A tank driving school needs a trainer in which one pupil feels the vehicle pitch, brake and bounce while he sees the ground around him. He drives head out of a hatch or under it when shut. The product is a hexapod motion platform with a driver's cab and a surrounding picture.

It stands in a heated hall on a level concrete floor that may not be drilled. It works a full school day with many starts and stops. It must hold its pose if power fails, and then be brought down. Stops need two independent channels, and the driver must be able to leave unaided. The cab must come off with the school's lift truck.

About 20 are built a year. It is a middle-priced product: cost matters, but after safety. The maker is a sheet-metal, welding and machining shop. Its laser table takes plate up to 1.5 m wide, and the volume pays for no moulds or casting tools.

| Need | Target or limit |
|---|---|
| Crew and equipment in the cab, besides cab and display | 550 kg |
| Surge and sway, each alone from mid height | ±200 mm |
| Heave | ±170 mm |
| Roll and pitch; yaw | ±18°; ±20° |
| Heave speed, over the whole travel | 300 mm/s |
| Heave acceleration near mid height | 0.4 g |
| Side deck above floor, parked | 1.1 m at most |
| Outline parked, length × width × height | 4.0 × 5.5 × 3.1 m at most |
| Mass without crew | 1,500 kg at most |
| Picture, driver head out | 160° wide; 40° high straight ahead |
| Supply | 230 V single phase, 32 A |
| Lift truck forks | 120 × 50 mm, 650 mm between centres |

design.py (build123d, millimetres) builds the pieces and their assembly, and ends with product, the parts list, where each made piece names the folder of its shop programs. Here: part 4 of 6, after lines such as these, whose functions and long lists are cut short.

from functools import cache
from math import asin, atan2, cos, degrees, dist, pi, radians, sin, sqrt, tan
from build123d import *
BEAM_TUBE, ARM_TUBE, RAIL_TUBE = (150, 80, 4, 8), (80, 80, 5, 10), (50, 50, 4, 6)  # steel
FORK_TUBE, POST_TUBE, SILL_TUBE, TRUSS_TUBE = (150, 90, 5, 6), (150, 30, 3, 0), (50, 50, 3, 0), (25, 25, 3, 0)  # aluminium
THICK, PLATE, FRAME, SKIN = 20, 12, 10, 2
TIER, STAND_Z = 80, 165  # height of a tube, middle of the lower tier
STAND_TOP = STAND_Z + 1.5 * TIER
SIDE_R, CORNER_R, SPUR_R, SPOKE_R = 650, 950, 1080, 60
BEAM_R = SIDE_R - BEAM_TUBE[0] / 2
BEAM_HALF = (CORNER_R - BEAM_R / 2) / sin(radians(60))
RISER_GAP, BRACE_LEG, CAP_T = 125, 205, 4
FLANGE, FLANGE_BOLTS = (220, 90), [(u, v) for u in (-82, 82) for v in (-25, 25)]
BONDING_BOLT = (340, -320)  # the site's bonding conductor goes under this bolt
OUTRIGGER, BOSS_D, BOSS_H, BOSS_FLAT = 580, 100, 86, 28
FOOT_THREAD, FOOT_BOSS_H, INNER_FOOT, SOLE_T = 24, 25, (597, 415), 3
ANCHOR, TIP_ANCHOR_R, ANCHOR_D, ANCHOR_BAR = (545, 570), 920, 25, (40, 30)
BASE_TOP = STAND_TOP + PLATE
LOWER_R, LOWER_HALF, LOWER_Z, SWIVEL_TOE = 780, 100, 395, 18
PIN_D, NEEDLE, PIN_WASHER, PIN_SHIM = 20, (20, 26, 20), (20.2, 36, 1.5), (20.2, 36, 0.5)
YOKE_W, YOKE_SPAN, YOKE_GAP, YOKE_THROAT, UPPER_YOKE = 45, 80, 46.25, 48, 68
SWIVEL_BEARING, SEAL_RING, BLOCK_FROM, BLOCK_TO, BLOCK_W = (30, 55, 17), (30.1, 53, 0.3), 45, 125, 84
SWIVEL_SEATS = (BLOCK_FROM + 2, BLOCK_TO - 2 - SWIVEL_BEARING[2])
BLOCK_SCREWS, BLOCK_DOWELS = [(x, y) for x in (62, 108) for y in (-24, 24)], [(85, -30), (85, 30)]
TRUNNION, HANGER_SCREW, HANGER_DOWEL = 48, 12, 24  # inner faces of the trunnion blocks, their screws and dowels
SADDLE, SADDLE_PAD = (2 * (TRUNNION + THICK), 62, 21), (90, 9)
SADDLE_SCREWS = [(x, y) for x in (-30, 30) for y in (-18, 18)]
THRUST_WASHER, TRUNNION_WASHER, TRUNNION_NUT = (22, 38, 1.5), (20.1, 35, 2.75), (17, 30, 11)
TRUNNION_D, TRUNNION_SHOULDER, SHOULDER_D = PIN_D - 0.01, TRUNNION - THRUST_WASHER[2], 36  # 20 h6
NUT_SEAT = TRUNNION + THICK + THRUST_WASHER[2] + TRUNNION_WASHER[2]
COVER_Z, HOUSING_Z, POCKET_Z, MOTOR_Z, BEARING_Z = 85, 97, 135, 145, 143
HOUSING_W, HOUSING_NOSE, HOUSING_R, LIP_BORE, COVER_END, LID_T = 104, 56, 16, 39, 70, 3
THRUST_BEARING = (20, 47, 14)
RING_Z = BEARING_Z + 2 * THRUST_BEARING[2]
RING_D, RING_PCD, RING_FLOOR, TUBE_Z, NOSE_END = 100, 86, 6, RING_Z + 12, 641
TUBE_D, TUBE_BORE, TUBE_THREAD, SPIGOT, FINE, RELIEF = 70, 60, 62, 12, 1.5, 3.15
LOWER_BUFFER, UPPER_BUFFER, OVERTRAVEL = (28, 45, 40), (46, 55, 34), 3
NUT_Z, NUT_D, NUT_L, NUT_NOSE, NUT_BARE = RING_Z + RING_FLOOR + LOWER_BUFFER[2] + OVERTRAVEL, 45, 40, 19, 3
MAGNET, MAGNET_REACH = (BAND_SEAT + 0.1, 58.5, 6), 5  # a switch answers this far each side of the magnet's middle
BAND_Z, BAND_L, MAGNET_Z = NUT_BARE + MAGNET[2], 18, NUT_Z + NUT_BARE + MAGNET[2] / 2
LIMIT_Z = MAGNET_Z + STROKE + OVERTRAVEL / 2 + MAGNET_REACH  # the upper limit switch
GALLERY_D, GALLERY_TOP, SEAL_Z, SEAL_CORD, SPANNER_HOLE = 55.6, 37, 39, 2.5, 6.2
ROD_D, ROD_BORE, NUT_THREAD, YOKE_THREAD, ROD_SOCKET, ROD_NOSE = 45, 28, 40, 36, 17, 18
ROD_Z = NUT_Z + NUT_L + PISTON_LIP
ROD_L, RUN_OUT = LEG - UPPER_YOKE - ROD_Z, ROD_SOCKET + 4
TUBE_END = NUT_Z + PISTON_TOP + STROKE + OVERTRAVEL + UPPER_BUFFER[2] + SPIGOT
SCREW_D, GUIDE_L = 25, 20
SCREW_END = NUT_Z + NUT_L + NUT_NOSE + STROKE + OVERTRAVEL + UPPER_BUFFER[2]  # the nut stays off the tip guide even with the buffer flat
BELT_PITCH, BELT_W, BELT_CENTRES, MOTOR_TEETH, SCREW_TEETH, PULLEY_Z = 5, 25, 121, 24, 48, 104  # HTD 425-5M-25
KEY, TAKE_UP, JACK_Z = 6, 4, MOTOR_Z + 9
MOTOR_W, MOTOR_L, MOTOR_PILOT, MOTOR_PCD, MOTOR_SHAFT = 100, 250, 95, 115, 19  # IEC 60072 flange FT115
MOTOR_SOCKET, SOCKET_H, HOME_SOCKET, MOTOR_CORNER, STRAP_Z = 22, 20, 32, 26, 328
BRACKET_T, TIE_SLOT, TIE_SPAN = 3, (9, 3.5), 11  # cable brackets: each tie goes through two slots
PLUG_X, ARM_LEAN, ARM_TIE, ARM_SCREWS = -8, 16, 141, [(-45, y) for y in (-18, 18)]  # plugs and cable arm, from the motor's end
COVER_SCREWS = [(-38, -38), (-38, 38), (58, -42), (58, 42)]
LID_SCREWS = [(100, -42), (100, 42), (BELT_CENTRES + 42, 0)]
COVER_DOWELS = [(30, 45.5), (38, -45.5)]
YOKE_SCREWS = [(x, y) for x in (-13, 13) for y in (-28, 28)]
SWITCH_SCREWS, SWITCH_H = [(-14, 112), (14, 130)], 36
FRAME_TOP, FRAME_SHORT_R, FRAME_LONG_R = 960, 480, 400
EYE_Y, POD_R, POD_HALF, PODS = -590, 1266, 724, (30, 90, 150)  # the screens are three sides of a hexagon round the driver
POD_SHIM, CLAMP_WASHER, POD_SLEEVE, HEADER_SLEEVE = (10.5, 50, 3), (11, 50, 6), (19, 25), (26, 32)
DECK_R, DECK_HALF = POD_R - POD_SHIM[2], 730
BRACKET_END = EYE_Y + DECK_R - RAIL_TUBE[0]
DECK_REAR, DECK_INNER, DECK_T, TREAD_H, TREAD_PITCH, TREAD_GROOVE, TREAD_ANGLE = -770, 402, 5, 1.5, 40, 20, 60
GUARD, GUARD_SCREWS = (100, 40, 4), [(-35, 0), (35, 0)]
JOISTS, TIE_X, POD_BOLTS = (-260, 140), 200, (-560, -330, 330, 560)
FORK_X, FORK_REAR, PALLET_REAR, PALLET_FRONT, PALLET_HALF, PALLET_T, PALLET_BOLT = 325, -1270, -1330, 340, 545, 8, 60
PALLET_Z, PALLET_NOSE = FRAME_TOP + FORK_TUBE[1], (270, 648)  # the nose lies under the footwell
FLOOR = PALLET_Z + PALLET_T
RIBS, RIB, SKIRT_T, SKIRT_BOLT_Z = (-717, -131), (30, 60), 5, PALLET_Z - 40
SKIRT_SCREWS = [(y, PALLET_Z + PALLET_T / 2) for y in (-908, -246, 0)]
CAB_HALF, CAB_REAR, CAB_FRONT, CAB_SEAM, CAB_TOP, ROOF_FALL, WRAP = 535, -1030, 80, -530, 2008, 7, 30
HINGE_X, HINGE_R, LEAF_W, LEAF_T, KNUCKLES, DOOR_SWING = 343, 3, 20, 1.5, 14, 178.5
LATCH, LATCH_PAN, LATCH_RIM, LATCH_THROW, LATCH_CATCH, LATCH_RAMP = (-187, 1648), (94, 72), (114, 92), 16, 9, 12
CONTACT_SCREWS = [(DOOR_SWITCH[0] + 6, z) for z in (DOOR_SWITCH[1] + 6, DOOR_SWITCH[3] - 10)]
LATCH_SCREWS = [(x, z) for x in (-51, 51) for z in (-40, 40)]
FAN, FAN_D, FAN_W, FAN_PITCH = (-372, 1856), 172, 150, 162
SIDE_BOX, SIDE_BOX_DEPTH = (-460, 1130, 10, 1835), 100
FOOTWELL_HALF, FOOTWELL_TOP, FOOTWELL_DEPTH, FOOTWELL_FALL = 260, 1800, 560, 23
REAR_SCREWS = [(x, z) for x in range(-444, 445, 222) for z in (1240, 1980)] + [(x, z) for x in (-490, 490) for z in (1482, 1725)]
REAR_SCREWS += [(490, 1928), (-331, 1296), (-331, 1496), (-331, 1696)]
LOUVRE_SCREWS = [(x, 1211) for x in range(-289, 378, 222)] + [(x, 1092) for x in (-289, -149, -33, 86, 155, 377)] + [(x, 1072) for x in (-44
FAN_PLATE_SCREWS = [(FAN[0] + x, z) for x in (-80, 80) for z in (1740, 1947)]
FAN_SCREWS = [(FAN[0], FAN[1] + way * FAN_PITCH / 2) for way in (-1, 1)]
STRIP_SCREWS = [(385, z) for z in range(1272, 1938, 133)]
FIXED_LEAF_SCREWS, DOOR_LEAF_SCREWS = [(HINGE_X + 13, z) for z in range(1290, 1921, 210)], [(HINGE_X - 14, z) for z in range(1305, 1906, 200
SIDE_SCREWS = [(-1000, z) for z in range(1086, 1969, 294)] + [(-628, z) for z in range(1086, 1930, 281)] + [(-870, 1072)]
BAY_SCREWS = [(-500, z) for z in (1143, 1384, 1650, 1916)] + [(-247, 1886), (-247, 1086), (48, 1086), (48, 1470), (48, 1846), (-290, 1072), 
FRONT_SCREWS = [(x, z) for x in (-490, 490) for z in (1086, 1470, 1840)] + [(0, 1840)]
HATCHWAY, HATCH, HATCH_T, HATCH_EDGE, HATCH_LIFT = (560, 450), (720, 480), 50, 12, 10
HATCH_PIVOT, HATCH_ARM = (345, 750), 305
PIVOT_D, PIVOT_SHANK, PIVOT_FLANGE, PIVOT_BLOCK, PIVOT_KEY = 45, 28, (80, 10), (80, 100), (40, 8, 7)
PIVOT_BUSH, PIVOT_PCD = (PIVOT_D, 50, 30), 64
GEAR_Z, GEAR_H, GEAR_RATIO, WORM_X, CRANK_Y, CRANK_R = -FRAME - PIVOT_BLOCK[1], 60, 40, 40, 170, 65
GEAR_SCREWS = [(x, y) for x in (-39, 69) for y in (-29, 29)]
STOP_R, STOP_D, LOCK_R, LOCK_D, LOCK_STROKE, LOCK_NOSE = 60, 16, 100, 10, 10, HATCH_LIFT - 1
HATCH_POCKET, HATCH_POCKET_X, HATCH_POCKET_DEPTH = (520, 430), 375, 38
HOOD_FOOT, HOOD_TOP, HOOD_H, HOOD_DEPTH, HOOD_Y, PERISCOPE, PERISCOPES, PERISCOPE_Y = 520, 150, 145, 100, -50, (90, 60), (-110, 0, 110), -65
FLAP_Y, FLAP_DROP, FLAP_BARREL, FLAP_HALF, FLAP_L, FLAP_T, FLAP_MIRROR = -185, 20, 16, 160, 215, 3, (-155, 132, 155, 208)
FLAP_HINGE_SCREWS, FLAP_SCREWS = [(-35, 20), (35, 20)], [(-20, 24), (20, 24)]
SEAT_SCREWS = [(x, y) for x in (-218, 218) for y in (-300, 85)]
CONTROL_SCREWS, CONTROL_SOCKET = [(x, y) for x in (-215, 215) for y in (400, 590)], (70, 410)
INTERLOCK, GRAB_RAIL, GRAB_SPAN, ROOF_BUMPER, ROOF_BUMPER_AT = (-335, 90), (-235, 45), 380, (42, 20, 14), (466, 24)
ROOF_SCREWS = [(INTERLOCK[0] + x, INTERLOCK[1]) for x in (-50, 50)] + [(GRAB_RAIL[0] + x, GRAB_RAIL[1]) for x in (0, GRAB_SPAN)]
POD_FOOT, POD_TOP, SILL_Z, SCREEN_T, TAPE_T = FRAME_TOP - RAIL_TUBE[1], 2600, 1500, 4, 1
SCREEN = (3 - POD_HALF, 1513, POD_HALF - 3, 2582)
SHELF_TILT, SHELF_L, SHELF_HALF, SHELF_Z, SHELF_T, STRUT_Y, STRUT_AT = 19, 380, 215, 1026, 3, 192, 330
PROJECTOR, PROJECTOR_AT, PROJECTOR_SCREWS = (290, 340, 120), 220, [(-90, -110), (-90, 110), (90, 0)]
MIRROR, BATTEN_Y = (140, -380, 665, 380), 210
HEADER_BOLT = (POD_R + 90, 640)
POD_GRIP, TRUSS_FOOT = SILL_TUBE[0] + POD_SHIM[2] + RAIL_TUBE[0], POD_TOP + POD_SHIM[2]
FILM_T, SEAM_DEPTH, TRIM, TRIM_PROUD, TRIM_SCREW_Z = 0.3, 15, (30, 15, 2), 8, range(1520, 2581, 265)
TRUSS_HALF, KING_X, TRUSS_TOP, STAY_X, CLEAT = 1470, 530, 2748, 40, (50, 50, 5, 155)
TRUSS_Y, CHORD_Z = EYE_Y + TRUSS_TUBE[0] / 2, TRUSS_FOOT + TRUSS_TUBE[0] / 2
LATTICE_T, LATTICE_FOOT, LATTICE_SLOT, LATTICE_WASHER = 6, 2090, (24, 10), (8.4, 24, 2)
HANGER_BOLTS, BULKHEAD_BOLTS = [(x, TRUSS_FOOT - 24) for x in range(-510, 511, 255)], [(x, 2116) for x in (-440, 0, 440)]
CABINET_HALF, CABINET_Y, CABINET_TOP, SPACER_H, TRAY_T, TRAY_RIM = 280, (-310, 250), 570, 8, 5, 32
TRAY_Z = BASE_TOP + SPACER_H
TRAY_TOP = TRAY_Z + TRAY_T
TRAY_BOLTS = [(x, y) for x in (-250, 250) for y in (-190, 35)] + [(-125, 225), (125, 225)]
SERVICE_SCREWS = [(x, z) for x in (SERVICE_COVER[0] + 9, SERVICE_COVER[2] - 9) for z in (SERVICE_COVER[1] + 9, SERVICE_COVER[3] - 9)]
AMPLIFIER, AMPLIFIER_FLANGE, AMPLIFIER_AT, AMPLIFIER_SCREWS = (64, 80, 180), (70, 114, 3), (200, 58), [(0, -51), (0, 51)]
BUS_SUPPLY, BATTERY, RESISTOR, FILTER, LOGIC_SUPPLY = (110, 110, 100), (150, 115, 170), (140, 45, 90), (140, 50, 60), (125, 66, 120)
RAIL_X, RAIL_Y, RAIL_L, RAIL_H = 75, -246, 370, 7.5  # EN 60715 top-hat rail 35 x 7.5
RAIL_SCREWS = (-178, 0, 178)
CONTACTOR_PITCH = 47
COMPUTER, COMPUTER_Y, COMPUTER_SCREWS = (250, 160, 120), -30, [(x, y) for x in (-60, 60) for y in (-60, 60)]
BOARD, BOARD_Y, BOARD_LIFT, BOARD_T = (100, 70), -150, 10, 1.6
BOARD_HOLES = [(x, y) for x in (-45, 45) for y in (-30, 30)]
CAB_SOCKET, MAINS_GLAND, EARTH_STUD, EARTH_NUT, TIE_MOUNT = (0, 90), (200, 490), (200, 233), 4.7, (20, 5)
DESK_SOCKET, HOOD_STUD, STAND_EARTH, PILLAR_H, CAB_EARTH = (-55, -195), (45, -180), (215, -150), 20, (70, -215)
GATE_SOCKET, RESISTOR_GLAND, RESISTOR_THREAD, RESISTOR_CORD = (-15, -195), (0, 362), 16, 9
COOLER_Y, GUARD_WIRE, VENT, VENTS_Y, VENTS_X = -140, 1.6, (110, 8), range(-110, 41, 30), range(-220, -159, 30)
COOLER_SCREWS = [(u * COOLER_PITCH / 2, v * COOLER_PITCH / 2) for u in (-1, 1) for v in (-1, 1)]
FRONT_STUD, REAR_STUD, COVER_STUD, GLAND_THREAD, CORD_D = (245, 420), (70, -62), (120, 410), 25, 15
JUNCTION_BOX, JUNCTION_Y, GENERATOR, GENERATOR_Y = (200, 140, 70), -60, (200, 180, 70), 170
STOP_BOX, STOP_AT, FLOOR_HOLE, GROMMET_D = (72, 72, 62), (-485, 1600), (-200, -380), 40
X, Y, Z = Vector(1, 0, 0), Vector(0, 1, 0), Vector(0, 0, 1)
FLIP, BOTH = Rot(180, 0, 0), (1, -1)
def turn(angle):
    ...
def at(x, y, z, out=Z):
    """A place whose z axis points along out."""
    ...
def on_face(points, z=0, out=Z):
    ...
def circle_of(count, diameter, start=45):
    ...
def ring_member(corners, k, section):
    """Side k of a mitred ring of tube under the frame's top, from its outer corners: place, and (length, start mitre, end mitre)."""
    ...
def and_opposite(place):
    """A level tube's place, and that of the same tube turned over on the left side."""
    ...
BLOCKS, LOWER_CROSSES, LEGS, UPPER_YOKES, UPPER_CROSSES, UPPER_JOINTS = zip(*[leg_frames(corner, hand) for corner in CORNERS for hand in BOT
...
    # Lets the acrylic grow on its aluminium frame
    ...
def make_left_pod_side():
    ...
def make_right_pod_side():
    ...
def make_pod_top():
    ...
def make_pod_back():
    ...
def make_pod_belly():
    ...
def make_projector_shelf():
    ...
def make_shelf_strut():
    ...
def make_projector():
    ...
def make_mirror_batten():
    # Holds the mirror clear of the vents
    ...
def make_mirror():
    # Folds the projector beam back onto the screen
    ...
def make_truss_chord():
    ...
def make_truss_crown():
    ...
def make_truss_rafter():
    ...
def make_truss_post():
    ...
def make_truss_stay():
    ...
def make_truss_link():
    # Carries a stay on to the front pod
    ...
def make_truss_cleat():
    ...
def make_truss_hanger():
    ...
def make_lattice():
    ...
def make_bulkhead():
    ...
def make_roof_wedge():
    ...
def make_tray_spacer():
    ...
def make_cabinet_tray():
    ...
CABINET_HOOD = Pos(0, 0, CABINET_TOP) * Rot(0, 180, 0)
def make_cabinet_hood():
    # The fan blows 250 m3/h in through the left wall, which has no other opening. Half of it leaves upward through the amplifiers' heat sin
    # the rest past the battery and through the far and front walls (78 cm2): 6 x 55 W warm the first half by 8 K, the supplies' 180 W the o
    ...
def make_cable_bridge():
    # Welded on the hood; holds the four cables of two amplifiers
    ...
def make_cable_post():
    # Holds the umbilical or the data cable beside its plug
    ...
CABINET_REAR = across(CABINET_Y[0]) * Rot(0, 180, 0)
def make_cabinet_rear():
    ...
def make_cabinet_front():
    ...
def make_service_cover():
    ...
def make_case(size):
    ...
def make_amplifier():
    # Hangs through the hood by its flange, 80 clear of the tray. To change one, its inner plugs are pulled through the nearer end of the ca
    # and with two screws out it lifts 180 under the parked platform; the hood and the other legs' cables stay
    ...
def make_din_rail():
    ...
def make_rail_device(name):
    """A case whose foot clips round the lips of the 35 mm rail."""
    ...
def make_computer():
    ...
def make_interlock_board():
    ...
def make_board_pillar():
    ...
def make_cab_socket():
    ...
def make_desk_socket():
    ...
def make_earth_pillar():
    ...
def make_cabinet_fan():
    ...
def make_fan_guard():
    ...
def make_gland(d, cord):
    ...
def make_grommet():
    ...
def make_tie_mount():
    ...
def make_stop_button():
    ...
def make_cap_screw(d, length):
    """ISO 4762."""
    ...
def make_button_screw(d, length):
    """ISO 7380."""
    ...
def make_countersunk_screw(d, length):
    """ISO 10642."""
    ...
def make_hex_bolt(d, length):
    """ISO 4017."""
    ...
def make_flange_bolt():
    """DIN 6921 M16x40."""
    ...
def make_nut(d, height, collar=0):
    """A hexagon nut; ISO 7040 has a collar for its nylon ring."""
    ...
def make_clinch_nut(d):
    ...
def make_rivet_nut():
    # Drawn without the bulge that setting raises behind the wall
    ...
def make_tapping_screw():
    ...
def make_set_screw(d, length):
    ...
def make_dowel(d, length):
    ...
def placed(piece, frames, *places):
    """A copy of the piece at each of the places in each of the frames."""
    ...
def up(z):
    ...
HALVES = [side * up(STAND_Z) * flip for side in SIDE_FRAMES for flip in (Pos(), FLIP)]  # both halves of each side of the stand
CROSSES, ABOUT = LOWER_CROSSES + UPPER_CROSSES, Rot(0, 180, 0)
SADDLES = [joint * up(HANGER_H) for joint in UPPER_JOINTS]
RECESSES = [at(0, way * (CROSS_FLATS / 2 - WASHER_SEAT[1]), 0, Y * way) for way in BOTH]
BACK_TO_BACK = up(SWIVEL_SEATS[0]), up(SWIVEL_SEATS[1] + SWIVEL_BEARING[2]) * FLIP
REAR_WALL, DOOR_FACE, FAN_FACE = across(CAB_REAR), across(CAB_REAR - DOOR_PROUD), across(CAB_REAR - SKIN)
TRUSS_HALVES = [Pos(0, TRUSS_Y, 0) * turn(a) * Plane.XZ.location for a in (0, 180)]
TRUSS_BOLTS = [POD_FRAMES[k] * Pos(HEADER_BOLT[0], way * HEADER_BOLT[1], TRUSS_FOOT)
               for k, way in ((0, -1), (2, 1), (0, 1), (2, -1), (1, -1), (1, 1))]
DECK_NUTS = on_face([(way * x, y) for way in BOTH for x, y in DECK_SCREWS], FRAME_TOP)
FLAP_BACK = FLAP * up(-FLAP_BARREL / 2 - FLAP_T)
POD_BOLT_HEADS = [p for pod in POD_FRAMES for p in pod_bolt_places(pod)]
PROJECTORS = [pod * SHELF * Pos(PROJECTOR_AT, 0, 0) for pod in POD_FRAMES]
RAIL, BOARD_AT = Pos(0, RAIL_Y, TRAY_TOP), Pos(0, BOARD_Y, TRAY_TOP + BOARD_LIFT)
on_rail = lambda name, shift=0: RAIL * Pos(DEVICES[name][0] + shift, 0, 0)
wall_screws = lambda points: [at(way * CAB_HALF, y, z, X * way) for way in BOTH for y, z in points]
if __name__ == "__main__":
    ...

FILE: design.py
    assembly = Compound(children=[
        *placed(make_stand_beam(), SIDE_FRAMES, Pos(BEAM_R, -BEAM_HALF, STAND_Z) * turn(90)),  # Stand beam
        *placed(make_stand_riser(), [up(TIER) * h for h in HALVES], Pos(BEAM_R, RISER_GAP, 0) * turn(90)),  # Stand riser
        *placed(make_riser_cap(), [up(TIER) * h for h in HALVES], Pos(BEAM_R, 0, 0) * across(RISER_GAP)),  # Riser cap
        *placed(make_anchor_bush(), SIDE_FRAMES, *on_face([(ANCHOR[0], way * ANCHOR[1]) for way in BOTH], STAND_TOP)),  # Anchor bush
        *placed(make_anchor_block(), CORNER_FRAMES, Pos(TIP_ANCHOR_R, 0, STAND_TOP - ANCHOR_BAR[1] / 2)),  # Anchor block
        *placed(make_corner_plate(), CORNER_FRAMES, Pos(CORNER_R, 0, STAND_Z) * UPRIGHT),  # Corner plate
        *placed(make_spur(), SIDE_FRAMES, Pos(SIDE_R, 0, STAND_Z)),  # Spur
        *placed(make_spur_brace(), HALVES, Pos(SIDE_R, TIER / 2 + BRACE_LEG, 0) * turn(-45)),  # Spur brace
        *placed(make_spur_flange(), SIDE_FRAMES, Pos(SPUR_R, 0, STAND_Z) * UPRIGHT),  # Spur flange
        *placed(make_spoke(), SIDE_FRAMES, Pos(SPOKE_R, 0, STAND_Z)),  # Spoke
        up(STAND_Z + TIER / 2) * make_hub_plate(),  # Hub plate
        *placed(make_outrigger_flange(), ROOTS, UPRIGHT),  # Outrigger flange
        *placed(make_outrigger_tube(), ROOTS, Pos(THICK, 0, 0)),  # Outrigger tube
        *placed(make_outrigger_boss(), ROOTS, Pos(OUTRIGGER, 0, -BOSS_H / 2)),  # Outrigger boss
        *placed(make_flange_bolt(), [r * UPRIGHT for r in ROOTS], *on_face(FLANGE_BOLTS, THICK)),  # Outrigger bolt with thread lock
        *placed(make_foot_boss(), INNER_FEET, up(STAND_Z - TIER / 2 - FOOT_BOSS_H)),  # Foot boss
        *placed(make_foot_pad(), FEET),  # Foot pad
        *placed(make_ring(20, 106, SOLE_T), FEET),  # Foot sole
        *placed(make_foot_stud(), FEET),  # Foot stud
        up(STAND_TOP) * make_base_plate(),  # Base plate
        *placed(make_lower_bracket(), CORNER_FRAMES, up(STAND_TOP)),  # Lower bracket
        *placed(make_hex_bolt(16, 40), CORNER_FRAMES, *on_face(BRACKET_BOLTS, BASE_TOP)),  # Bracket bolt with thread lock
        Pos(*BONDING_BOLT, BASE_TOP) * make_hex_bolt(8, 16),  # Bonding bolt

        *placed(make_swivel_block(), BLOCKS, Pos(BLOCK_FROM, 0, 0) * UPRIGHT),  # Swivel block
        *placed(make_countersunk_screw(10, 30), BLOCKS, *on_face(BLOCK_SCREWS, STAND_TOP - LOWER_Z, -Z)),  # Block screw with thread lock
        *placed(make_dowel(10, 24), BLOCKS, *on_face(BLOCK_DOWELS, STAND_TOP + 1 - LOWER_Z)),  # Block dowel
        *placed(make_taper_ring(cone=False), LOWER_CROSSES, *BACK_TO_BACK),  # Swivel bearing cup
        *placed(make_taper_ring(cone=True), LOWER_CROSSES, *BACK_TO_BACK),  # Swivel bearing cone
        *placed(make_lower_cross(), LOWER_CROSSES),  # Lower cross
        *placed(make_ring(*SEAL_RING), LOWER_CROSSES, *[seat * up(-SEAL_RING[2]) for seat in BACK_TO_BACK]),  # Swivel seal
        *placed(make_locknut(30, 45, 7), LOWER_CROSSES, up(SWIVEL_SEATS[1] + SWIVEL_BEARING[2] + SEAL_RING[2])),  # Swivel locknut
        *placed(make_port_fitting(6, 6, 13), BLOCKS, Pos((BLOCK_FROM + BLOCK_TO) / 2, 0, BLOCK_W / 2)),  # Swivel nipple
        *placed(make_upper_cross(), UPPER_CROSSES),  # Upper cross
        *placed(make_ring(NEEDLE[0] + 0.04, *NEEDLE[1:]), CROSSES, *[at(0, way * 0.5, 0, Y * way) for way in BOTH]),  # Pin bearing
        *placed(make_ring(*PIN_SHIM), CROSSES, *RECESSES),  # Pin shim
        *placed(make_ring(*PIN_WASHER), CROSSES, *[recess * up(PIN_SHIM[2]) for recess in RECESSES]),  # Pin washer
        *placed(make_dowel(PIN_D, YOKE_SPAN), CROSSES, at(0, -YOKE_SPAN / 2, 0, Y)),  # Joint pin
        *placed(make_lower_yoke(), LEGS),  # Lower yoke
        *placed(make_upper_yoke(), UPPER_YOKES),  # Upper yoke
        *placed(make_set_screw(8, 16), UPPER_YOKES, at(0, YOKE_THREAD / 2 + 16, UPPER_YOKE - 10, Y)),  # Yoke set screw with thread lock
        *placed(make_set_screw(6, 10), LEGS + UPPER_YOKES, PIN_SCREW),  # Pin set screw with thread lock
        *placed(make_trunnion_block(), UPPER_JOINTS, *[turn(a) * lengthwise(TRUNNION) for a in (0, 180)]),  # Trunnion block
        *placed(make_ring(NEEDLE[0] + 0.03, *NEEDLE[1:]), UPPER_JOINTS, *[at(way * TRUNNION, 0, 0, X * way) for way in BOTH]),  # Trunnion bearing
        *placed(make_ring(*THRUST_WASHER), UPPER_CROSSES, up(TRUNNION_SHOULDER), up(TRUNNION + THICK)),  # Trunnion thrust washer
        *placed(make_ring(*TRUNNION_WASHER), UPPER_CROSSES, up(NUT_SEAT - TRUNNION_WASHER[2])),  # Trunnion washer
        *placed(make_locknut(*TRUNNION_NUT), UPPER_CROSSES, up(NUT_SEAT)),  # Trunnion locknut
        *placed(make_trunnion_saddle(), SADDLES),  # Trunnion saddle
        *placed(make_dowel(6, 20), SADDLES, *on_face(HANGER_DOWELS, -9)),  # Trunnion dowel
        *placed(make_cap_screw(8, 25), SADDLES, *on_face(HANGER_SCREWS, SADDLE[2] - SADDLE_PAD[1])),  # Trunnion screw with thread lock
        *placed(make_dowel(10, 24), SADDLES, up(SADDLE[2] - 14)),  # Saddle dowel
        *placed(make_countersunk_screw(10, 40), SADDLES, *on_face(SADDLE_SCREWS, SADDLE[2] + THICK)),  # Saddle screw with thread lock

        *placed(make_belt_cover(), LEGS, up(COVER_Z)),  # Belt cover
        *placed(make_countersunk_screw(8, 30), LEGS, *on_face(YOKE_SCREWS, HOUSING_Z)),  # Yoke screw with thread lock
        *placed(make_countersunk_screw(8, 30), LEGS, *on_face(COVER_SCREWS, COVER_Z, -Z)),  # Cover screw with thread lock
        *placed(make_dowel(6, 20), LEGS, *on_face(COVER_DOWELS, HOUSING_Z - 9)),  # Cover dowel
        *placed(make_belt_lid(), LEGS, up(HOUSING_Z - LID_T)),  # Belt lid
        *placed(make_button_screw(5, 10), LEGS, *on_face(LID_SCREWS, HOUSING_Z - LID_T, -Z)),  # Lid screw with thread lock
        *placed(make_belt_housing(), LEGS, up(HOUSING_Z)),  # Belt housing
        *placed(make_ring(34, *THRUST_BEARING[1:]), LEGS, up(BEARING_Z), up(BEARING_Z + THRUST_BEARING[2])),  # Thrust bearing outer
        *placed(make_ring(THRUST_BEARING[0], 33.9, THRUST_BEARING[2]), LEGS, up(BEARING_Z), up(BEARING_Z + THRUST_BEARING[2])),  # Thrust bearing inner
        *placed(make_bearing_ring(), LEGS, up(RING_Z)),  # Bearing ring
        *placed(make_cap_screw(8, 25), LEGS, *on_face(circle_of(4, RING_PCD), TUBE_Z)),  # Ring screw with thread lock
        *placed(make_ball_screw(), LEGS),  # Ball screw
        *placed(make_ball_nut(), LEGS, up(NUT_Z)),  # Ball nut

        *placed(make_screw_pulley(), LEGS, up(PULLEY_Z)),  # Screw pulley
        *placed(make_key(), LEGS, Pos(10 - 3.5, 0, KEY_Z)),  # Screw key
        *placed(make_locknut(20, 32, 6), LEGS, at(0, 0, PULLEY_Z + 10, -Z)),  # Screw locknut
        *placed(make_tip_guide(), LEGS, up(SCREW_END)),  # Tip guide
        *placed(make_circlip(), LEGS, up(SCREW_END + GUIDE_L + 0.05)),  # Circlip
        *placed(make_piston(), LEGS, up(NUT_Z)),  # Piston
        *placed(make_set_screw(6, 6), [leg * up(NUT_Z) for leg in LEGS], *PISTON_SCREWS),  # Piston set screw with thread lock
        *placed(make_wear_band(), LEGS, up(NUT_Z + BAND_Z)),  # Wear band
        *placed(make_ring(*MAGNET), LEGS, up(NUT_Z + NUT_BARE)),  # Ring magnet
        *placed(make_piston_seal(), LEGS, up(NUT_Z + SEAL_Z + RELIEF / 2)),  # Piston seal
        *placed(make_rod(), LEGS, up(ROD_Z)),  # Rod
        *placed(make_rod_plug(), LEGS, up(ROD_Z + ROD_L + ROD_NOSE)),  # Rod plug
        *placed(make_lower_buffer(), LEGS, up(RING_Z + RING_FLOOR)),  # Lower buffer
        *placed(make_upper_buffer(), LEGS, up(TUBE_END - SPIGOT - UPPER_BUFFER[2])),  # Upper buffer
        *placed(make_actuator_tube(), LEGS, up(TUBE_Z)),  # Actuator tube
        *placed(make_port_fitting(6, 6, 13), LEGS, GREASE_PORT),  # Grease nipple
        *placed(make_port_fitting(12, 16, 14), LEGS, *VENT_PORTS),  # Breather
        *placed(make_nose_cap(), LEGS, up(TUBE_END)),  # Nose cap
        *placed(make_nose_bush(), LEGS, up(NOSE_END - WIPER[2] - BUSH[2])),  # Nose bush
        *placed(make_ring(*WIPER), LEGS, up(NOSE_END - WIPER[2])),  # Rod wiper
        *placed(make_motor(), MOTORS, up(MOTOR_Z)),  # Servo motor
        *placed(make_motor_shaft(), MOTORS, up(MOTOR_Z)),  # Motor shaft
        *placed(make_cap_screw(8, 25), MOTORS, *on_face(circle_of(4, MOTOR_PCD), POCKET_Z - 2, -Z)),  # Motor screw with thread lock
        *placed(make_hex_bolt(6, 30), MOTORS, at(-MOTOR_W / 2 - 4, 0, JACK_Z, X)),  # Jack screw with nylon patch
        *placed(make_motor_strap(), LEGS, up(STRAP_Z)),  # Motor strap
        *placed(make_cable_arm(), MOTORS, CABLE_ARM),  # Cable arm
        *placed(make_button_screw(5, 10), [motor * CABLE_ARM for motor in MOTORS], *on_face(ARM_SCREWS, 0, -Z)),  # Arm screw with thread lock
        *placed(make_motor_pulley(), MOTORS, up(PULLEY_Z)),  # Motor pulley
        *placed(make_key(), MOTORS, Pos(MOTOR_SHAFT / 2 - 3.5, 0, KEY_Z)),  # Motor key
        *placed(make_pulley_flange(), MOTORS, up(PULLEY_Z - SKIN)),  # Pulley flange
        *placed(make_button_screw(6, 16), MOTORS, at(0, 0, PULLEY_Z - SKIN, -Z)),  # Pulley screw with thread lock
        *placed(make_belt(), LEGS, up(PULLEY_Z + 1)),  # Toothed belt
        *placed(make_home_switch(), LEGS),  # Home switch
        *placed(make_limit_switch(), LEGS, up(LIMIT_Z)),  # Limit switch
        *placed(make_cap_screw(5, 40), LEGS, *[at(7 - HOUSING_W / 2 - SWITCH_H, y, z, -X) for y, z in SWITCH_SCREWS]),  # Switch screw with thread lock

        *placed(make_frame_end(), [ring_member(FRAME_RING, k, ARM_TUBE)[0] for k in (0, 2, 4)]),  # Frame end
        *placed(make_frame_side(), [ring_member(FRAME_RING, k, ARM_TUBE)[0] for k in (1, 3, 5)]),  # Frame side
        *placed(make_upper_bracket(), SIDE_FRAMES, up(FRAME_TOP - THICK)),  # Upper bracket
        *placed(make_frame_gusset(), SIDE_FRAMES, up(FRAME_TOP) * across(PLATE / 2)),  # Frame gusset
        REAR_BEARER[0] * make_rear_bearer(),  # Rear bearer
        *placed(make_wing_bearer(), and_opposite(WING_BEARER[0])),  # Wing bearer
        *placed(make_side_rail(), and_opposite(SIDE_RAIL[0])),  # Side rail
        FRONT_RAIL[0] * make_front_rail(),  # Front rail
        *placed(make_deck_joist(), [p for y in JOISTS for p in and_opposite(CORNER_FRAMES[1] * Pos(FRAME_LONG_R, y, RAIL_Z))]),  # Deck joist
        *placed(make_rear_tie(), and_opposite(CORNER_FRAMES[0] * Pos(FRAME_LONG_R, TIE_X, RAIL_Z))),  # Rear tie
        *placed(make_deck_strut(), and_opposite(SIDE_FRAMES[0] * Pos(BRACKET_END, 0, RAIL_Z))),  # Deck strut
        *placed(make_frame_sleeve(), on_face(FRONT_PALLET_BOLTS, FRAME_TOP - TIER)),  # Frame sleeve
        *placed(make_bearer_sleeve(), on_face(REAR_PALLET_BOLTS, POD_FOOT)),  # Bearer sleeve
        *placed(make_rail_sleeve(), POD_BOLT_HEADS, up(-POD_GRIP)),  # Rail sleeve
        *placed(make_fork_guard(), FORK_GUARDS),  # Fork guard
        *placed(make_button_screw(5, 10), FORK_GUARDS, *on_face(GUARD_SCREWS, GUARD[2])),  # Guard screw with thread lock
        up(FRAME_TOP) * make_right_deck(),  # Right deck
        up(FRAME_TOP) * make_left_deck(),  # Left deck
        *placed(make_rivet_nut(), DECK_NUTS),  # Deck nut
        *placed(make_button_screw(6, 20), DECK_NUTS, up(DECK_T - TREAD_H)),  # Deck screw with thread lock

        FORKS[0] * make_right_fork_tube(),  # Right fork tube
        FORKS[1] * make_left_fork_tube(),  # Left fork tube
        up(PALLET_Z) * make_pallet_plate(),  # Pallet plate
        *placed(make_pallet_rib(), [Pos(0, y, PALLET_Z - RIB[1] / 2) * turn(a) for a in (0, 180) for y in RIBS],
                Pos(FORK_X + FORK_TUBE[0] / 2, 0, 0)),  # Pallet rib
        *placed(make_pallet_skirt(), [lengthwise(PALLET_HALF - SKIRT_T), lengthwise(-PALLET_HALF)]),  # Pallet skirt
        *placed(make_hex_bolt(10, 25), [at(way * PALLET_HALF, y, SKIRT_BOLT_Z, X * way) for way in BOTH for y in RIBS]),  # Skirt bolt with thread lock
        *placed(make_button_screw(4, 16), [at(way * PALLET_HALF, y, z, X * way) for way in BOTH for y, z in SKIRT_SCREWS]),  # Skirt screw with thread lock
        *placed(make_cap_screw(12, 110), on_face(FRONT_PALLET_BOLTS, FRAME_TOP + FORK_TUBE[2])),  # Front pallet bolt
        *placed(make_cap_screw(12, 75), on_face(REAR_PALLET_BOLTS, FRAME_TOP + FORK_TUBE[2])),  # Rear pallet bolt
        *placed(make_nut(12, 10.8, 3.6), on_face(FRONT_PALLET_BOLTS, FRAME_TOP - TIER, -Z) + on_face(REAR_PALLET_BOLTS, POD_FOOT, -Z)),  # Pallet nut
        across(CAB_REAR + SKIN + FRAME) * make_rear_frame(),  # Rear frame
        *placed(make_side_frame(), [lengthwise(FRAME_X), lengthwise(-FRAME_X - FRAME)]),  # Side frame
        across(CAB_FRONT - SKIN) * make_front_frame(),  # Front frame
        ROOF * make_roof(),  # Roof
        PIVOT * up(-FRAME - PIVOT_BLOCK[1] / 2) * make_pivot_block(),  # Pivot block
        across(EYE_Y + FRAME) * make_bulkhead(),  # Bulkhead
        *placed(make_roof_wedge(), [lengthwise(FRAME_X - FRAME), lengthwise(-FRAME_X)]),  # Roof wedge
        across(CAB_REAR + SKIN) * make_rear_panel(),  # Rear panel
        across(CAB_REAR + SKIN) * make_louvre_panel(),  # Louvre panel
        lengthwise(CAB_HALF) * ABOUT * make_right_side_panel(),  # Right side panel
        lengthwise(-CAB_HALF) * make_left_side_panel(),  # Left side panel
        lengthwise(CAB_HALF - SKIN) * make_right_bay_panel(),  # Right bay panel
        lengthwise(-CAB_HALF) * make_left_bay_panel(),  # Left bay panel
        lengthwise(CAB_HALF + SIDE_BOX_DEPTH) * ABOUT * make_side_box(),  # Side box
        across(CAB_FRONT) * make_front_panel(),  # Front panel
        Pos(0, CAB_FRONT + FOOTWELL_DEPTH, FOOTWELL_NOSE) * Rot(180 - FOOTWELL_FALL, 0, 0) * make_footwell(),  # Footwell
        *placed(make_footwell_cheek(), [lengthwise(FOOTWELL_HALF), lengthwise(-FOOTWELL_HALF - SKIN)]),  # Footwell cheek
        *placed(make_button_screw(6, 12), [REAR_WALL], *on_face(REAR_SCREWS + LOUVRE_SCREWS), *on_face(FAN_PLATE_SCREWS, SKIN)),  # Rear screw with thread lock
        *placed(make_button_screw(6, 12), wall_screws(SIDE_SCREWS + BAY_SCREWS)),  # Side screw with thread lock
        *placed(make_button_screw(6, 12), [at(x, CAB_FRONT, z, Y) for x, z in FRONT_SCREWS]),  # Front screw with thread lock
        REAR_WALL * make_fan_plate(),  # Fan plate
        REAR_WALL * Pos(*FAN) * make_fan(),  # Fan
        *placed(make_button_screw(4, 8), [FAN_FACE], *on_face(FAN_SCREWS)),  # Fan screw with thread lock
        REAR_WALL * make_data_plate(),  # Data plate
        REAR_WALL * make_hinge_strip(),  # Hinge strip
        *placed(make_button_screw(6, 25), [DOOR_FACE], *on_face(STRIP_SCREWS)),  # Strip screw with thread lock
        DOOR_FACE * ABOUT * make_door(),  # Door
        *placed(make_clinch_nut(4), [DOOR_FACE], *on_face(DOOR_LEAF_SCREWS, -SKIN, -Z)),  # Door nut
        REAR_WALL * make_door_foam(),  # Door foam
        DOOR_FACE * up(-SKIN - 8) * make_door_contact(),  # Door magnet
        REAR_WALL * up(-SKIN - FRAME - 8) * make_door_contact(),  # Door switch
        *placed(make_button_screw(4, 16), [REAR_WALL], *on_face(CONTACT_SCREWS, -SKIN - FRAME - 8, -Z)),  # Door switch screw with nylon patch
        DOOR_FACE * make_hinge_leaf(1),  # Hinge fixed leaf
        DOOR_FACE * make_hinge_leaf(-1),  # Hinge door leaf
        *placed(make_button_screw(4, 8), [DOOR_FACE], *on_face(FIXED_LEAF_SCREWS + DOOR_LEAF_SCREWS, LEAF_T)),  # Hinge screw with thread lock
        DOOR_FACE * Pos(*LATCH) * make_latch(),  # Paddle latch
        DOOR_FACE * Pos(*LATCH) * make_latch_bolt(),  # Latch bolt
        DOOR_FACE * Pos(*LATCH) * make_latch_bezel(),  # Latch bezel
        *placed(make_button_screw(4, 8), [DOOR_FACE * Pos(*LATCH)], *on_face(LATCH_SCREWS, LEAF_T)),  # Latch screw with thread lock
        up(FLOOR) * make_seat_base(),  # Seat base
        up(FLOOR) * make_seat(),  # Seat
        SEAT_BACK * make_seat_back(),  # Seat back
        up(FLOOR) * make_control_stand(),  # Control stand
        up(FLOOR) * COLUMN * make_steering_bar(),  # Steering bar
        *placed(make_pedal(), [up(FLOOR)], *PEDALS),  # Pedal
        *placed(make_button_screw(8, 20), on_face(SEAT_SCREWS + CONTROL_SCREWS, PALLET_Z, -Z)),  # Seat screw with thread lock
        ROOF_TOP * Pos(*INTERLOCK) * make_gate_interlock(),  # Gate interlock
        ROOF_TOP * Pos(*INTERLOCK) * make_gate_key(),  # Gate key
        ROOF_TOP * Pos(*GRAB_RAIL) * make_grab_rail(),  # Grab rail
        ROOF_TOP * Pos(*ROOF_BUMPER_AT) * make_roof_bumper(),  # Roof bumper
        *placed(make_button_screw(8, 20), [ROOF], *on_face(ROOF_SCREWS, 0, -Z)),  # Roof screw with thread lock
        PIVOT * up(HATCH_LIFT) * make_hatch(),  # Hatch
        *placed(make_ring(*PIVOT_BUSH), [GEARBOX], up(3), up(PIVOT_BLOCK[1] - PIVOT_BUSH[2] - 1)),  # Hatch bush
        PIVOT * make_hatch_pivot(),  # Hatch pivot
        *placed(make_cap_screw(8, 25), [PIVOT], *on_face(PIVOT_SCREWS, HATCH_LIFT + HATCH_T + PIVOT_FLANGE[1])),  # Pivot screw with thread lock
        *placed(make_dowel(6, 20), [PIVOT], *on_face(PIVOT_DOWELS, HATCH_LIFT + HATCH_T - 11)),  # Pivot dowel
        PIVOT * make_pivot_key(),  # Pivot key
        PIVOT * make_hatch_washer(),  # Hatch washer
        GEARBOX * make_hatch_gearbox(),  # Hatch gearbox
        GEARBOX * make_hatch_gear_hub(),  # Hatch gear hub
        GEARBOX * WORM * make_hatch_crank(),  # Hatch crank
        *placed(make_cap_screw(8, 25), [GEARBOX], *on_face(GEAR_SCREWS, -FRAME, -Z)),  # Gearbox screw with thread lock
        GEARBOX * at(0, 0, -GEAR_H - 2, -Z) * make_nut(20, 18, 6),  # Pivot nut
        PIVOT * Pos(0, STOP_R, -FRAME - 2) * make_dowel(STOP_D, 32),  # Hatch stop pin
        ROOF * Pos(0, HATCH_PIVOT[1], 0) * make_coaming_pad(),  # Coaming pad
        Pos(0, EYE_Y + FRAME, 0) * make_headrest(),  # Headrest
        PIVOT * Pos(HATCH_PIVOT[0], 85, HATCH_LIFT + HATCH_POCKET_DEPTH - FRAME) * make_hatch_pad(),  # Hatch pad
        FLAP * make_flap_hinge(),  # Flap hinge
        FLAP * make_flap_hinge_leaf(),  # Flap hinge leaf
        *placed(make_button_screw(6, 20), [FLAP], *on_face(FLAP_HINGE_SCREWS, FLAP_DROP + HATCH_T - HATCH_POCKET_DEPTH)),  # Flap hinge screw with thread lock
        FLAP_BACK * make_mirror_flap(),  # Mirror flap
        FLAP_BACK * up(FLAP_T) * make_sheet(FLAP_MIRROR, SKIN),  # Flap mirror
        FLAP_BACK * make_flap_edging(),  # Flap edging
        *placed(make_button_screw(4, 8), [FLAP_BACK], *on_face(FLAP_SCREWS, 0, -Z)),  # Flap screw with thread lock
        LOCK * make_hatch_lock(),  # Hatch lock
        LOCK * make_hatch_lock_pin(),  # Hatch lock pin
        LOCK * at(0, 0, -FRAME, -Z) * make_nut(20, 10),  # Hatch lock nut
        HATCH_TOP * Pos(0, HOOD_Y, HOOD_H) * FLIP * make_periscope_hood(),  # Periscope hood
        HATCH_TOP * across(HOOD_Y - HOOD_DEPTH / 2) * make_hood_face(),  # Hood face
        HATCH_TOP * across(HOOD_Y + HOOD_DEPTH / 2 + SKIN) * make_hood_back(),  # Hood back
        *placed(make_periscope(), [HATCH_TOP], *[Pos(x, PERISCOPE_Y, 0) for x in PERISCOPES]),  # Periscope

        *placed(make_pod_post(), POD_FRAMES, *[Plane((POD_R + POST_TUBE[0] / 2, way * (POD_HALF - POST_TUBE[1] / 2), POD_FOOT), x_dir=Z,
                                                     z_dir=Y).location for way in BOTH]),  # Pod post
        *placed(make_pod_header(), POD_FRAMES, HEADER),  # Pod header
        *placed(make_pod_sill(), POD_FRAMES, Pos(POD_R + SILL_TUBE[0] / 2, -POD_SPAN / 2, SILL_Z) * turn(90)),  # Pod sill
        *placed(make_pod_rail(), POD_FRAMES, Pos(POD_R + SILL_TUBE[0] / 2, -POD_SPAN / 2, RAIL_Z) * turn(90)),  # Pod rail
        *placed(make_pod_sleeve(), POD_BOLT_HEADS, up(-SILL_TUBE[0])),  # Pod sleeve
        *placed(make_header_sleeve(), POD_FRAMES, *[Pos(HEADER_BOLT[0], way * HEADER_BOLT[1], POD_TOP - POST_TUBE[1]) for way in BOTH]),  # Header sleeve
        *placed(make_screen_tape(), POD_FRAMES, lengthwise(POD_R - TAPE_T)),  # Screen tape
        *placed(make_screen(), POD_FRAMES, lengthwise(POD_R - TAPE_T - SCREEN_T)),  # Screen
        *placed(make_sheet(SCREEN, FILM_T), POD_FRAMES, lengthwise(POD_R - TAPE_T - SCREEN_T - FILM_T)),  # Screen film
        *placed(make_screen_trim(), TRIMS),  # Screen trim
        *placed(make_tapping_screw(), TRIMS, *on_face([(z - SILL_Z, TRIM[0] - 10) for z in TRIM_SCREW_Z], 0, -Z)),  # Trim screw
        *placed(make_seam_strip(), POD_FRAMES[:2], Pos(POD_R, POD_HALF, POD_FOOT)),  # Seam strip
        *placed(make_left_pod_side(), POD_FRAMES, POD_SIDES[0]),  # Left pod side
        *placed(make_right_pod_side(), POD_FRAMES, POD_SIDES[1]),  # Right pod side
        *placed(make_pod_top(), POD_FRAMES, pod_skin_place(0)),  # Pod top
        *placed(make_pod_back(), POD_FRAMES, pod_skin_place(2)),  # Pod back
        *placed(make_pod_belly(), POD_FRAMES, pod_skin_place(4)),  # Pod belly
        *placed(make_mirror_batten(), POD_FRAMES, *[pod_skin_place(2) * Pos(MIRROR[0], way * BATTEN_Y, SKIN + TRUSS_TUBE[1] / 2) for way in BOTH]),  # Mirror batten
        *placed(make_mirror(), POD_FRAMES, pod_skin_place(2) * up(SKIN + TRUSS_TUBE[1])),  # Mirror
        *placed(make_tapping_screw(), POD_FRAMES, *sorted(pod_seam_screws(0) + pod_seam_screws(2) + pod_seam_screws(4),
                                                          key=lambda s: s.position.Y < 0)),  # Seam screw
        *placed(make_tapping_screw(), POD_FRAMES, *POST_SCREWS),  # Post screw
        *placed(make_tapping_screw(), POD_FRAMES, *HEADER_SCREWS),  # Header screw
        *placed(make_projector_shelf(), POD_FRAMES, SHELF * FLIP),  # Projector shelf
        *placed(make_shelf_strut(), POD_FRAMES, *[Plane(STRUT_TOP + Y * way * STRUT_Y, x_dir=STRUT_RUN, z_dir=Y).location for way in BOTH]),  # Shelf strut
        *placed(make_projector(), PROJECTORS),  # Projector
        *placed(make_button_screw(6, 12), PROJECTORS, *on_face(PROJECTOR_SCREWS, -SHELF_T, -Z)),  # Projector screw with thread lock
        *placed(make_ring(*POD_SHIM), POD_FRAMES, *[Pos(DECK_R, y, RAIL_Z) * UPRIGHT for y in POD_BOLTS]),  # Pod shim
        *placed(make_clamp_washer(), POD_BOLT_HEADS + [bolt * at(0, 0, -POD_SHIM[2] - POST_TUBE[1], -Z) for bolt in TRUSS_BOLTS]),  # Clamp washer
        *placed(make_cap_screw(10, 130), POD_BOLT_HEADS, up(CLAMP_WASHER[2])),  # Pod bolt
        *placed(make_nut(10, 8.4, 3), POD_BOLT_HEADS, at(0, 0, -POD_GRIP, -Z)),  # Pod nut

        Pos(-TRUSS_HALF, TRUSS_Y, CHORD_Z) * make_truss_chord(),  # Truss chord
        Pos(-KING_X - TRUSS_TUBE[0], TRUSS_Y, TRUSS_TOP) * make_truss_crown(),  # Truss crown
        *placed(make_truss_rafter(), TRUSS_HALVES, Pos(KING_X + TRUSS_TUBE[0], TRUSS_TOP) * turn(-RAFTER_FALL)),  # Truss rafter
        *placed(make_truss_post(), TRUSS_HALVES, Pos(KING_X, TRUSS_FOOT + TRUSS_TUBE[0]) * turn(90)),  # Truss post
        *placed(make_truss_stay(), and_opposite(Plane((STAY_X, EYE_Y + TRUSS_TUBE[0], CHORD_Z), x_dir=STAY_RUN, z_dir=Z).location)),  # Truss stay
        *placed(make_truss_link(), and_opposite(LINK)),  # Truss link
        *placed(make_truss_cleat(), [Pos(way * TRUSS_HALF, EYE_Y - 5 + CLEAT[3] / 2, TRUSS_FOOT) * turn(-90 * way) for way in BOTH]),  # Truss cleat
        *placed(make_stay_sleeve(), TRUSS_BOLTS[2:]),  # Stay sleeve
        across(EYE_Y + FRAME) * make_truss_hanger(),  # Truss hanger
        across(EYE_Y) * make_lattice(),  # Lattice
        *placed(make_ring(*LATTICE_WASHER), [across(EYE_Y)], *on_face(HANGER_BOLTS + BULKHEAD_BOLTS, LATTICE_T)),  # Lattice washer
        *placed(make_hex_bolt(8, 20), [across(EYE_Y - LATTICE_T)], *on_face(HANGER_BOLTS + BULKHEAD_BOLTS, LATTICE_WASHER[2])),  # Lattice bolt with thread lock
        *placed(make_ring(*POD_SHIM), TRUSS_BOLTS, up(-POD_SHIM[2])),  # Truss shim
        *placed(make_cap_screw(10, 60), TRUSS_BOLTS[:2], up(CLEAT[2])),  # Cleat bolt
        *placed(make_cap_screw(10, 80), TRUSS_BOLTS[2:], up(TRUSS_TUBE[1])),  # Stay bolt
        *placed(make_nut(10, 8.4, 3), TRUSS_BOLTS, at(0, 0, -POD_SHIM[2] - POST_TUBE[1] - CLAMP_WASHER[2], -Z)),  # Truss nut

        *placed(make_tray_spacer(), on_face(TRAY_BOLTS, BASE_TOP)),  # Tray spacer
        up(TRAY_Z) * make_cabinet_tray(),  # Cabinet tray
        *placed(make_button_screw(8, 25), on_face(TRAY_BOLTS, TRAY_TOP)),  # Tray screw

        CABINET_HOOD * make_cabinet_hood(),  # Cabinet hood
        *placed(make_cable_bridge(), BRIDGES, FLIP),  # Cable bridge
        *placed(make_cable_post(), POSTS),  # Cable post
        *placed(make_button_screw(5, 10), HOOD_POST_SCREWS),  # Cable post screw
        *placed(make_clinch_nut(5), HOOD_POST_SCREWS, at(0, 0, -BRACKET_T - SKIN, -Z)),  # Cable post nut
        CABINET_REAR * make_cabinet_rear(),  # Cabinet rear
        across(CABINET_Y[1]) * make_cabinet_front(),  # Cabinet front
        across(CABINET_Y[0]) * make_service_cover(),  # Service cover
        *placed(make_button_screw(5, 10), HOOD_SCREWS + END_SCREWS),  # Cabinet screw
        *placed(make_button_screw(5, 10), [across(CABINET_Y[0])], *on_face(SERVICE_SCREWS, SKIN)),  # Service screw
        *placed(make_clinch_nut(5), END_SCREWS[1::2], at(0, 0, -2 * SKIN, -Z)),  # Hood nut
        *placed(make_clinch_nut(5), [across(CABINET_Y[0])], *on_face(SERVICE_SCREWS, -SKIN, -Z)),  # Service nut
        *placed(make_amplifier(), AMPLIFIERS),  # Servo amplifier
        *placed(make_button_screw(5, 10), FLANGE_SCREWS),  # Amplifier screw
        *placed(make_clinch_nut(5), FLANGE_SCREWS, at(0, 0, -AMPLIFIER_FLANGE[2] - SKIN, -Z)),  # Amplifier nut
        BUS_SUPPLY_AT * make_case(BUS_SUPPLY),  # Bus supply
        BATTERY_AT * make_case(BATTERY),  # Battery
        RESISTOR_AT * make_case(RESISTOR),  # Braking resistor
        FILTER_AT * make_case(FILTER),  # Mains filter
        *placed(make_button_screw(5, 10), UNIT_SCREWS + RESISTOR_SCREWS),  # Unit screw
        RAIL * Pos(RAIL_X, 0, 0) * make_din_rail(),  # DIN rail
        *placed(make_button_screw(5, 10), [RAIL], *[Pos(RAIL_X + x, 0, 1) for x in RAIL_SCREWS]),  # Rail screw
        on_rail("Breaker") * make_rail_device("Breaker"),  # Breaker
        on_rail("Cab breaker") * make_rail_device("Cab breaker"),  # Cab breaker
        on_rail("Logic breaker") * make_rail_device("Logic breaker"),  # Logic breaker
        *placed(make_rail_device("Contactor"), [on_rail("Contactor"), on_rail("Contactor", -CONTACTOR_PITCH)]),  # Contactor
        on_rail("Terminals") * make_rail_device("Terminals"),  # Terminals
        on_rail("Safety relay") * make_rail_device("Safety relay"),  # Safety relay
        LOGIC_SUPPLY_AT * make_case(LOGIC_SUPPLY),  # Logic supply
        *placed(make_board_pillar(), [BOARD_AT], *on_face(BOARD_HOLES, -BOARD_LIFT)),  # Board pillar
        BOARD_AT * make_interlock_board(),  # Interlock board
        *placed(make_button_screw(3, 6), [BOARD_AT], *on_face(BOARD_HOLES, BOARD_T)),  # Board screw
        Pos(0, COMPUTER_Y, CABINET_TOP) * make_computer(),  # Motion computer
        *placed(make_button_screw(5, 10), [Pos(0, COMPUTER_Y, CABINET_TOP)], *on_face(COMPUTER_SCREWS, -SKIN, -Z)),  # Computer screw
        Pos(*CAB_SOCKET, CABINET_TOP) * make_cab_socket(),  # Cab socket
        at(*CAB_SOCKET, CABINET_TOP - SKIN, -Z) * make_nut(20, 6),  # Socket nut
        at(MAINS_GLAND[0], CABINET_Y[1], MAINS_GLAND[1], Y) * make_gland(GLAND_THREAD, CORD_D),  # Mains gland
        at(MAINS_GLAND[0], CABINET_Y[1] - SKIN, MAINS_GLAND[1], -Y) * make_nut(GLAND_THREAD, 5),  # Gland nut
        at(RESISTOR_GLAND[0], CABINET_Y[1], RESISTOR_GLAND[1], Y) * make_gland(RESISTOR_THREAD, RESISTOR_CORD),  # Resistor gland
        at(RESISTOR_GLAND[0], CABINET_Y[1] - SKIN, RESISTOR_GLAND[1], -Y) * make_nut(RESISTOR_THREAD, 5),  # Resistor gland nut
        JUNCTION_AT * make_case(JUNCTION_BOX),  # Junction box
        GENERATOR_AT * make_case(GENERATOR),  # Image generator
        STOP_BUTTON * make_stop_button(),  # Stop button
        *placed(make_button_screw(5, 10), CAB_UNIT_SCREWS + STOP_SCREWS),  # Box screw with nylon patch
        Pos(*FLOOR_HOLE, PALLET_Z) * make_grommet(),  # Grommet
        COOLER_AT * make_cabinet_fan(),  # Cabinet fan
        COOLER_AT * up(SKIN) * make_fan_guard(),  # Cabinet fan guard
        *placed(make_button_screw(4, 8), [COOLER_AT], *on_face(COOLER_SCREWS, SKIN + GUARD_WIRE)),  # Cabinet fan screw with thread lock
        Pos(*DESK_SOCKET, CABINET_TOP) * make_desk_socket(),  # Desk socket
        at(*DESK_SOCKET, CABINET_TOP - SKIN, -Z) * make_nut(16, 5),  # Desk socket nut
        Pos(*GATE_SOCKET, CABINET_TOP) * make_desk_socket(),  # Gate socket
        at(*GATE_SOCKET, CABINET_TOP - SKIN, -Z) * make_nut(16, 5),  # Gate socket nut
        *placed(make_button_screw(5, 20), [stud * up(-t) * FLIP for stud, t in zip(STUDS, [TRAY_T] + [SKIN] * 4)]),  # Earth stud
        *placed(make_nut(5, EARTH_NUT), [stud * up(z) for stud, rings in zip(STUDS, (3, 1, 1, 1, 1)) for z in (0, EARTH_NUT + rings)]),  # Earth nut
        Pos(*STAND_EARTH, BASE_TOP) * make_earth_pillar(),  # Earth pillar
        *placed(make_button_screw(5, 8), EARTH_POINTS, up(1)),  # Earth screw with lock washer
        *placed(make_tie_mount(), TIE_MOUNTS),  # Tie mount
    ])

    # ============================================================ Pieces
    def made(material, finish, *names, **more):
        return {name: {"folder": name.lower().replace(" ", "_"), "material": material, "finish": finish, **more} for name in names}

    def standard(size, *names, finish="zinc steel"):
        return {name: {"bought": size, "finish": finish} for name in names}

    def bought(what, grams, finish="steel", material="steel", *threads, **more):
        return {"bought": what, "grams": grams, "finish": finish, "material": material, **({"threads": list(threads)} if threads else {}), **more}

    def thread(male, d, pitch, z0, z1, x=0, y=0):
        return {"male": male, "d": d, "pitch": pitch, "from": [x, y, z0], "to": [x, y, z1]}

    def tapped(d, pitch, centres, depth):
        return [thread(False, d, pitch, 0, depth, x, y) for x, y in centres]

    STEEL, ALLOY, SHEET = "mild steel S235", "aluminium 6061-T6", "aluminium 5052-H32"
    BLACK, SLATE, WHITE, GREY = "#141513 paint", "#1d2228 paint", "#eeeeea paint", "#b4b6c2 paint"
    MOTOR = ("brushless servo motor 3 kW, 8 N m rated, 24 N m peak, 3600 rpm, 325 V bus, 10 A, with resolver and spring-applied brake 24 V 13 N m, "
             "flange 100 FT115")
    BALL_SCREW = "ball screw 25 x 10 with machined ends and preloaded nut with M40x1.5 nose, without wipers"
    FOOT, HINGE = "swivel levelling foot M24 with nylon patch, pad 110 with bonded anti-slip NBR sole", "stainless piano hinge 40 x 700"
    PADDLE = "paddle slam latch with spring and inside release"
    GATE = "interlock switch 24 V with a free lock-out key and two safety contacts"
    PLUNGER = "indexing plunger M20x1.5, pin 10, with spring, two safety contacts and lead"
    WORM_GEAR = "self-locking worm gearbox 40:1, 60 N m, hollow shaft 28, with hand crank"
    TORQUE_HINGE = "torque hinge 100 long, 3 N m, with stops at 0 and 60 degrees and a detent at 45"
    SEAT = "driver's seat with harness, sloping slide with gas spring and lock, and locking recliner that folds flat"
    CONTROLS = "USB driver's controls: self-centring steering bar, gear selector and two sprung pedals on a floor stand"
    TAPER, ANGULAR = "tapered roller bearing 32006, 30 x 55 x 17", "sealed angular contact ball bearing 7204 B, 20 x 47 x 14"
    TUBE_L = TUBE_END - TUBE_Z
    pieces = {
        **made(STEEL, BLACK, "Stand beam", "Stand riser", "Anchor bush", "Anchor block", "Corner plate", "Spur", "Spur brace", "Spur flange", "Spoke",
               "Hub plate", "Foot boss", "Riser cap",
               "Outrigger flange", "Outrigger tube", "Outrigger boss", "Base plate", "Lower bracket", "Frame end", "Frame side", "Upper bracket",
               "Frame gusset", "Frame sleeve",
               "Tray spacer", "Cabinet tray", "Cabinet hood", "Cabinet rear", "Cabinet front", "Cable bridge", "Cable post", "Cable arm"),
        **made(STEEL, SLATE, "Rear bearer", "Wing bearer", "Side rail", "Front rail", "Deck joist", "Rear tie", "Deck strut", "Bearer sleeve",
               "Rail sleeve"),
        **made(STEEL, "#a9b0aa paint", "Service cover"),
        **made(STEEL, "zinc steel", "Pulley flange", "Fork guard", "Clamp washer"),
        **made("steel C45", "blackened steel", "Swivel block", "Trunnion block", "Trunnion saddle", "Lower yoke"),
        **made("steel C45", "blackened steel", "Upper yoke", threads=[thread(False, YOKE_THREAD, FINE, UPPER_YOKE, YOKE_THROAT)]),
        **made("steel C45", "steel", "Piston"),
        **made("steel C45", "chrome", "Rod", threads=[thread(False, NUT_THREAD, FINE, 0, ROD_SOCKET),
                                                      thread(True, YOKE_THREAD, FINE, ROD_L + RELIEF, ROD_L + ROD_NOSE)]),
        **made("alloy steel 42CrMo4", "blackened steel", "Lower cross"),
        **made("case-hardening steel 16MnCr5", "blackened steel", "Upper cross"),
        **made(ALLOY, BLACK, "Belt cover", "Belt housing"),
        **made(ALLOY, BLACK, "Actuator tube", threads=[thread(False, TUBE_THREAD, FINE, 0, SPIGOT + 3),
                                                       thread(False, TUBE_THREAD, FINE, TUBE_L, TUBE_L - SPIGOT - 3)]),
        **made("steel C45", "blackened steel", "Bearing ring",
               threads=[thread(True, TUBE_THREAD, FINE, TUBE_Z - RING_Z + RELIEF, TUBE_Z - RING_Z + SPIGOT)]),
        **made(ALLOY, BLACK, "Nose cap", threads=[thread(True, TUBE_THREAD, FINE, -RELIEF, -SPIGOT)]),
        **made("phosphor bronze", "bronze", "Nose bush"),
        **made("acetal (POM)", "white plastic", "Wear band", "Tip guide"),
        **made("acetal (POM)", "black plastic", "Hatch washer"),
        **made("foam", "black rubber", "Hatch pad"),
        **made("TPU", "#b8742a plastic", "Lower buffer", "Upper buffer"),
        **made("stainless steel 303", "stainless steel", "Hatch pivot"),
        **made("stainless steel 304", "stainless steel", "Latch bezel"),
        **made(ALLOY, "aluminium", "Right deck", "Left deck"),
        **made(ALLOY, SLATE, "Right fork tube", "Left fork tube", "Pallet plate", "Pallet rib", "Pallet skirt"),
        **made(ALLOY, BLACK, "Rear frame", "Side frame", "Front frame", "Roof", "Pivot block", "Bulkhead", "Roof wedge", "Hatch", "Pod post", "Pod header",
               "Pod sill", "Pod rail", "Shelf strut", "Mirror batten",
               "Truss chord", "Truss crown", "Truss rafter", "Truss post", "Truss stay", "Truss link", "Truss cleat", "Truss hanger", "Lattice",
               "Pod sleeve", "Header sleeve", "Stay sleeve", "Screen trim"),
        **made(ALLOY, WHITE, "Hinge strip"),
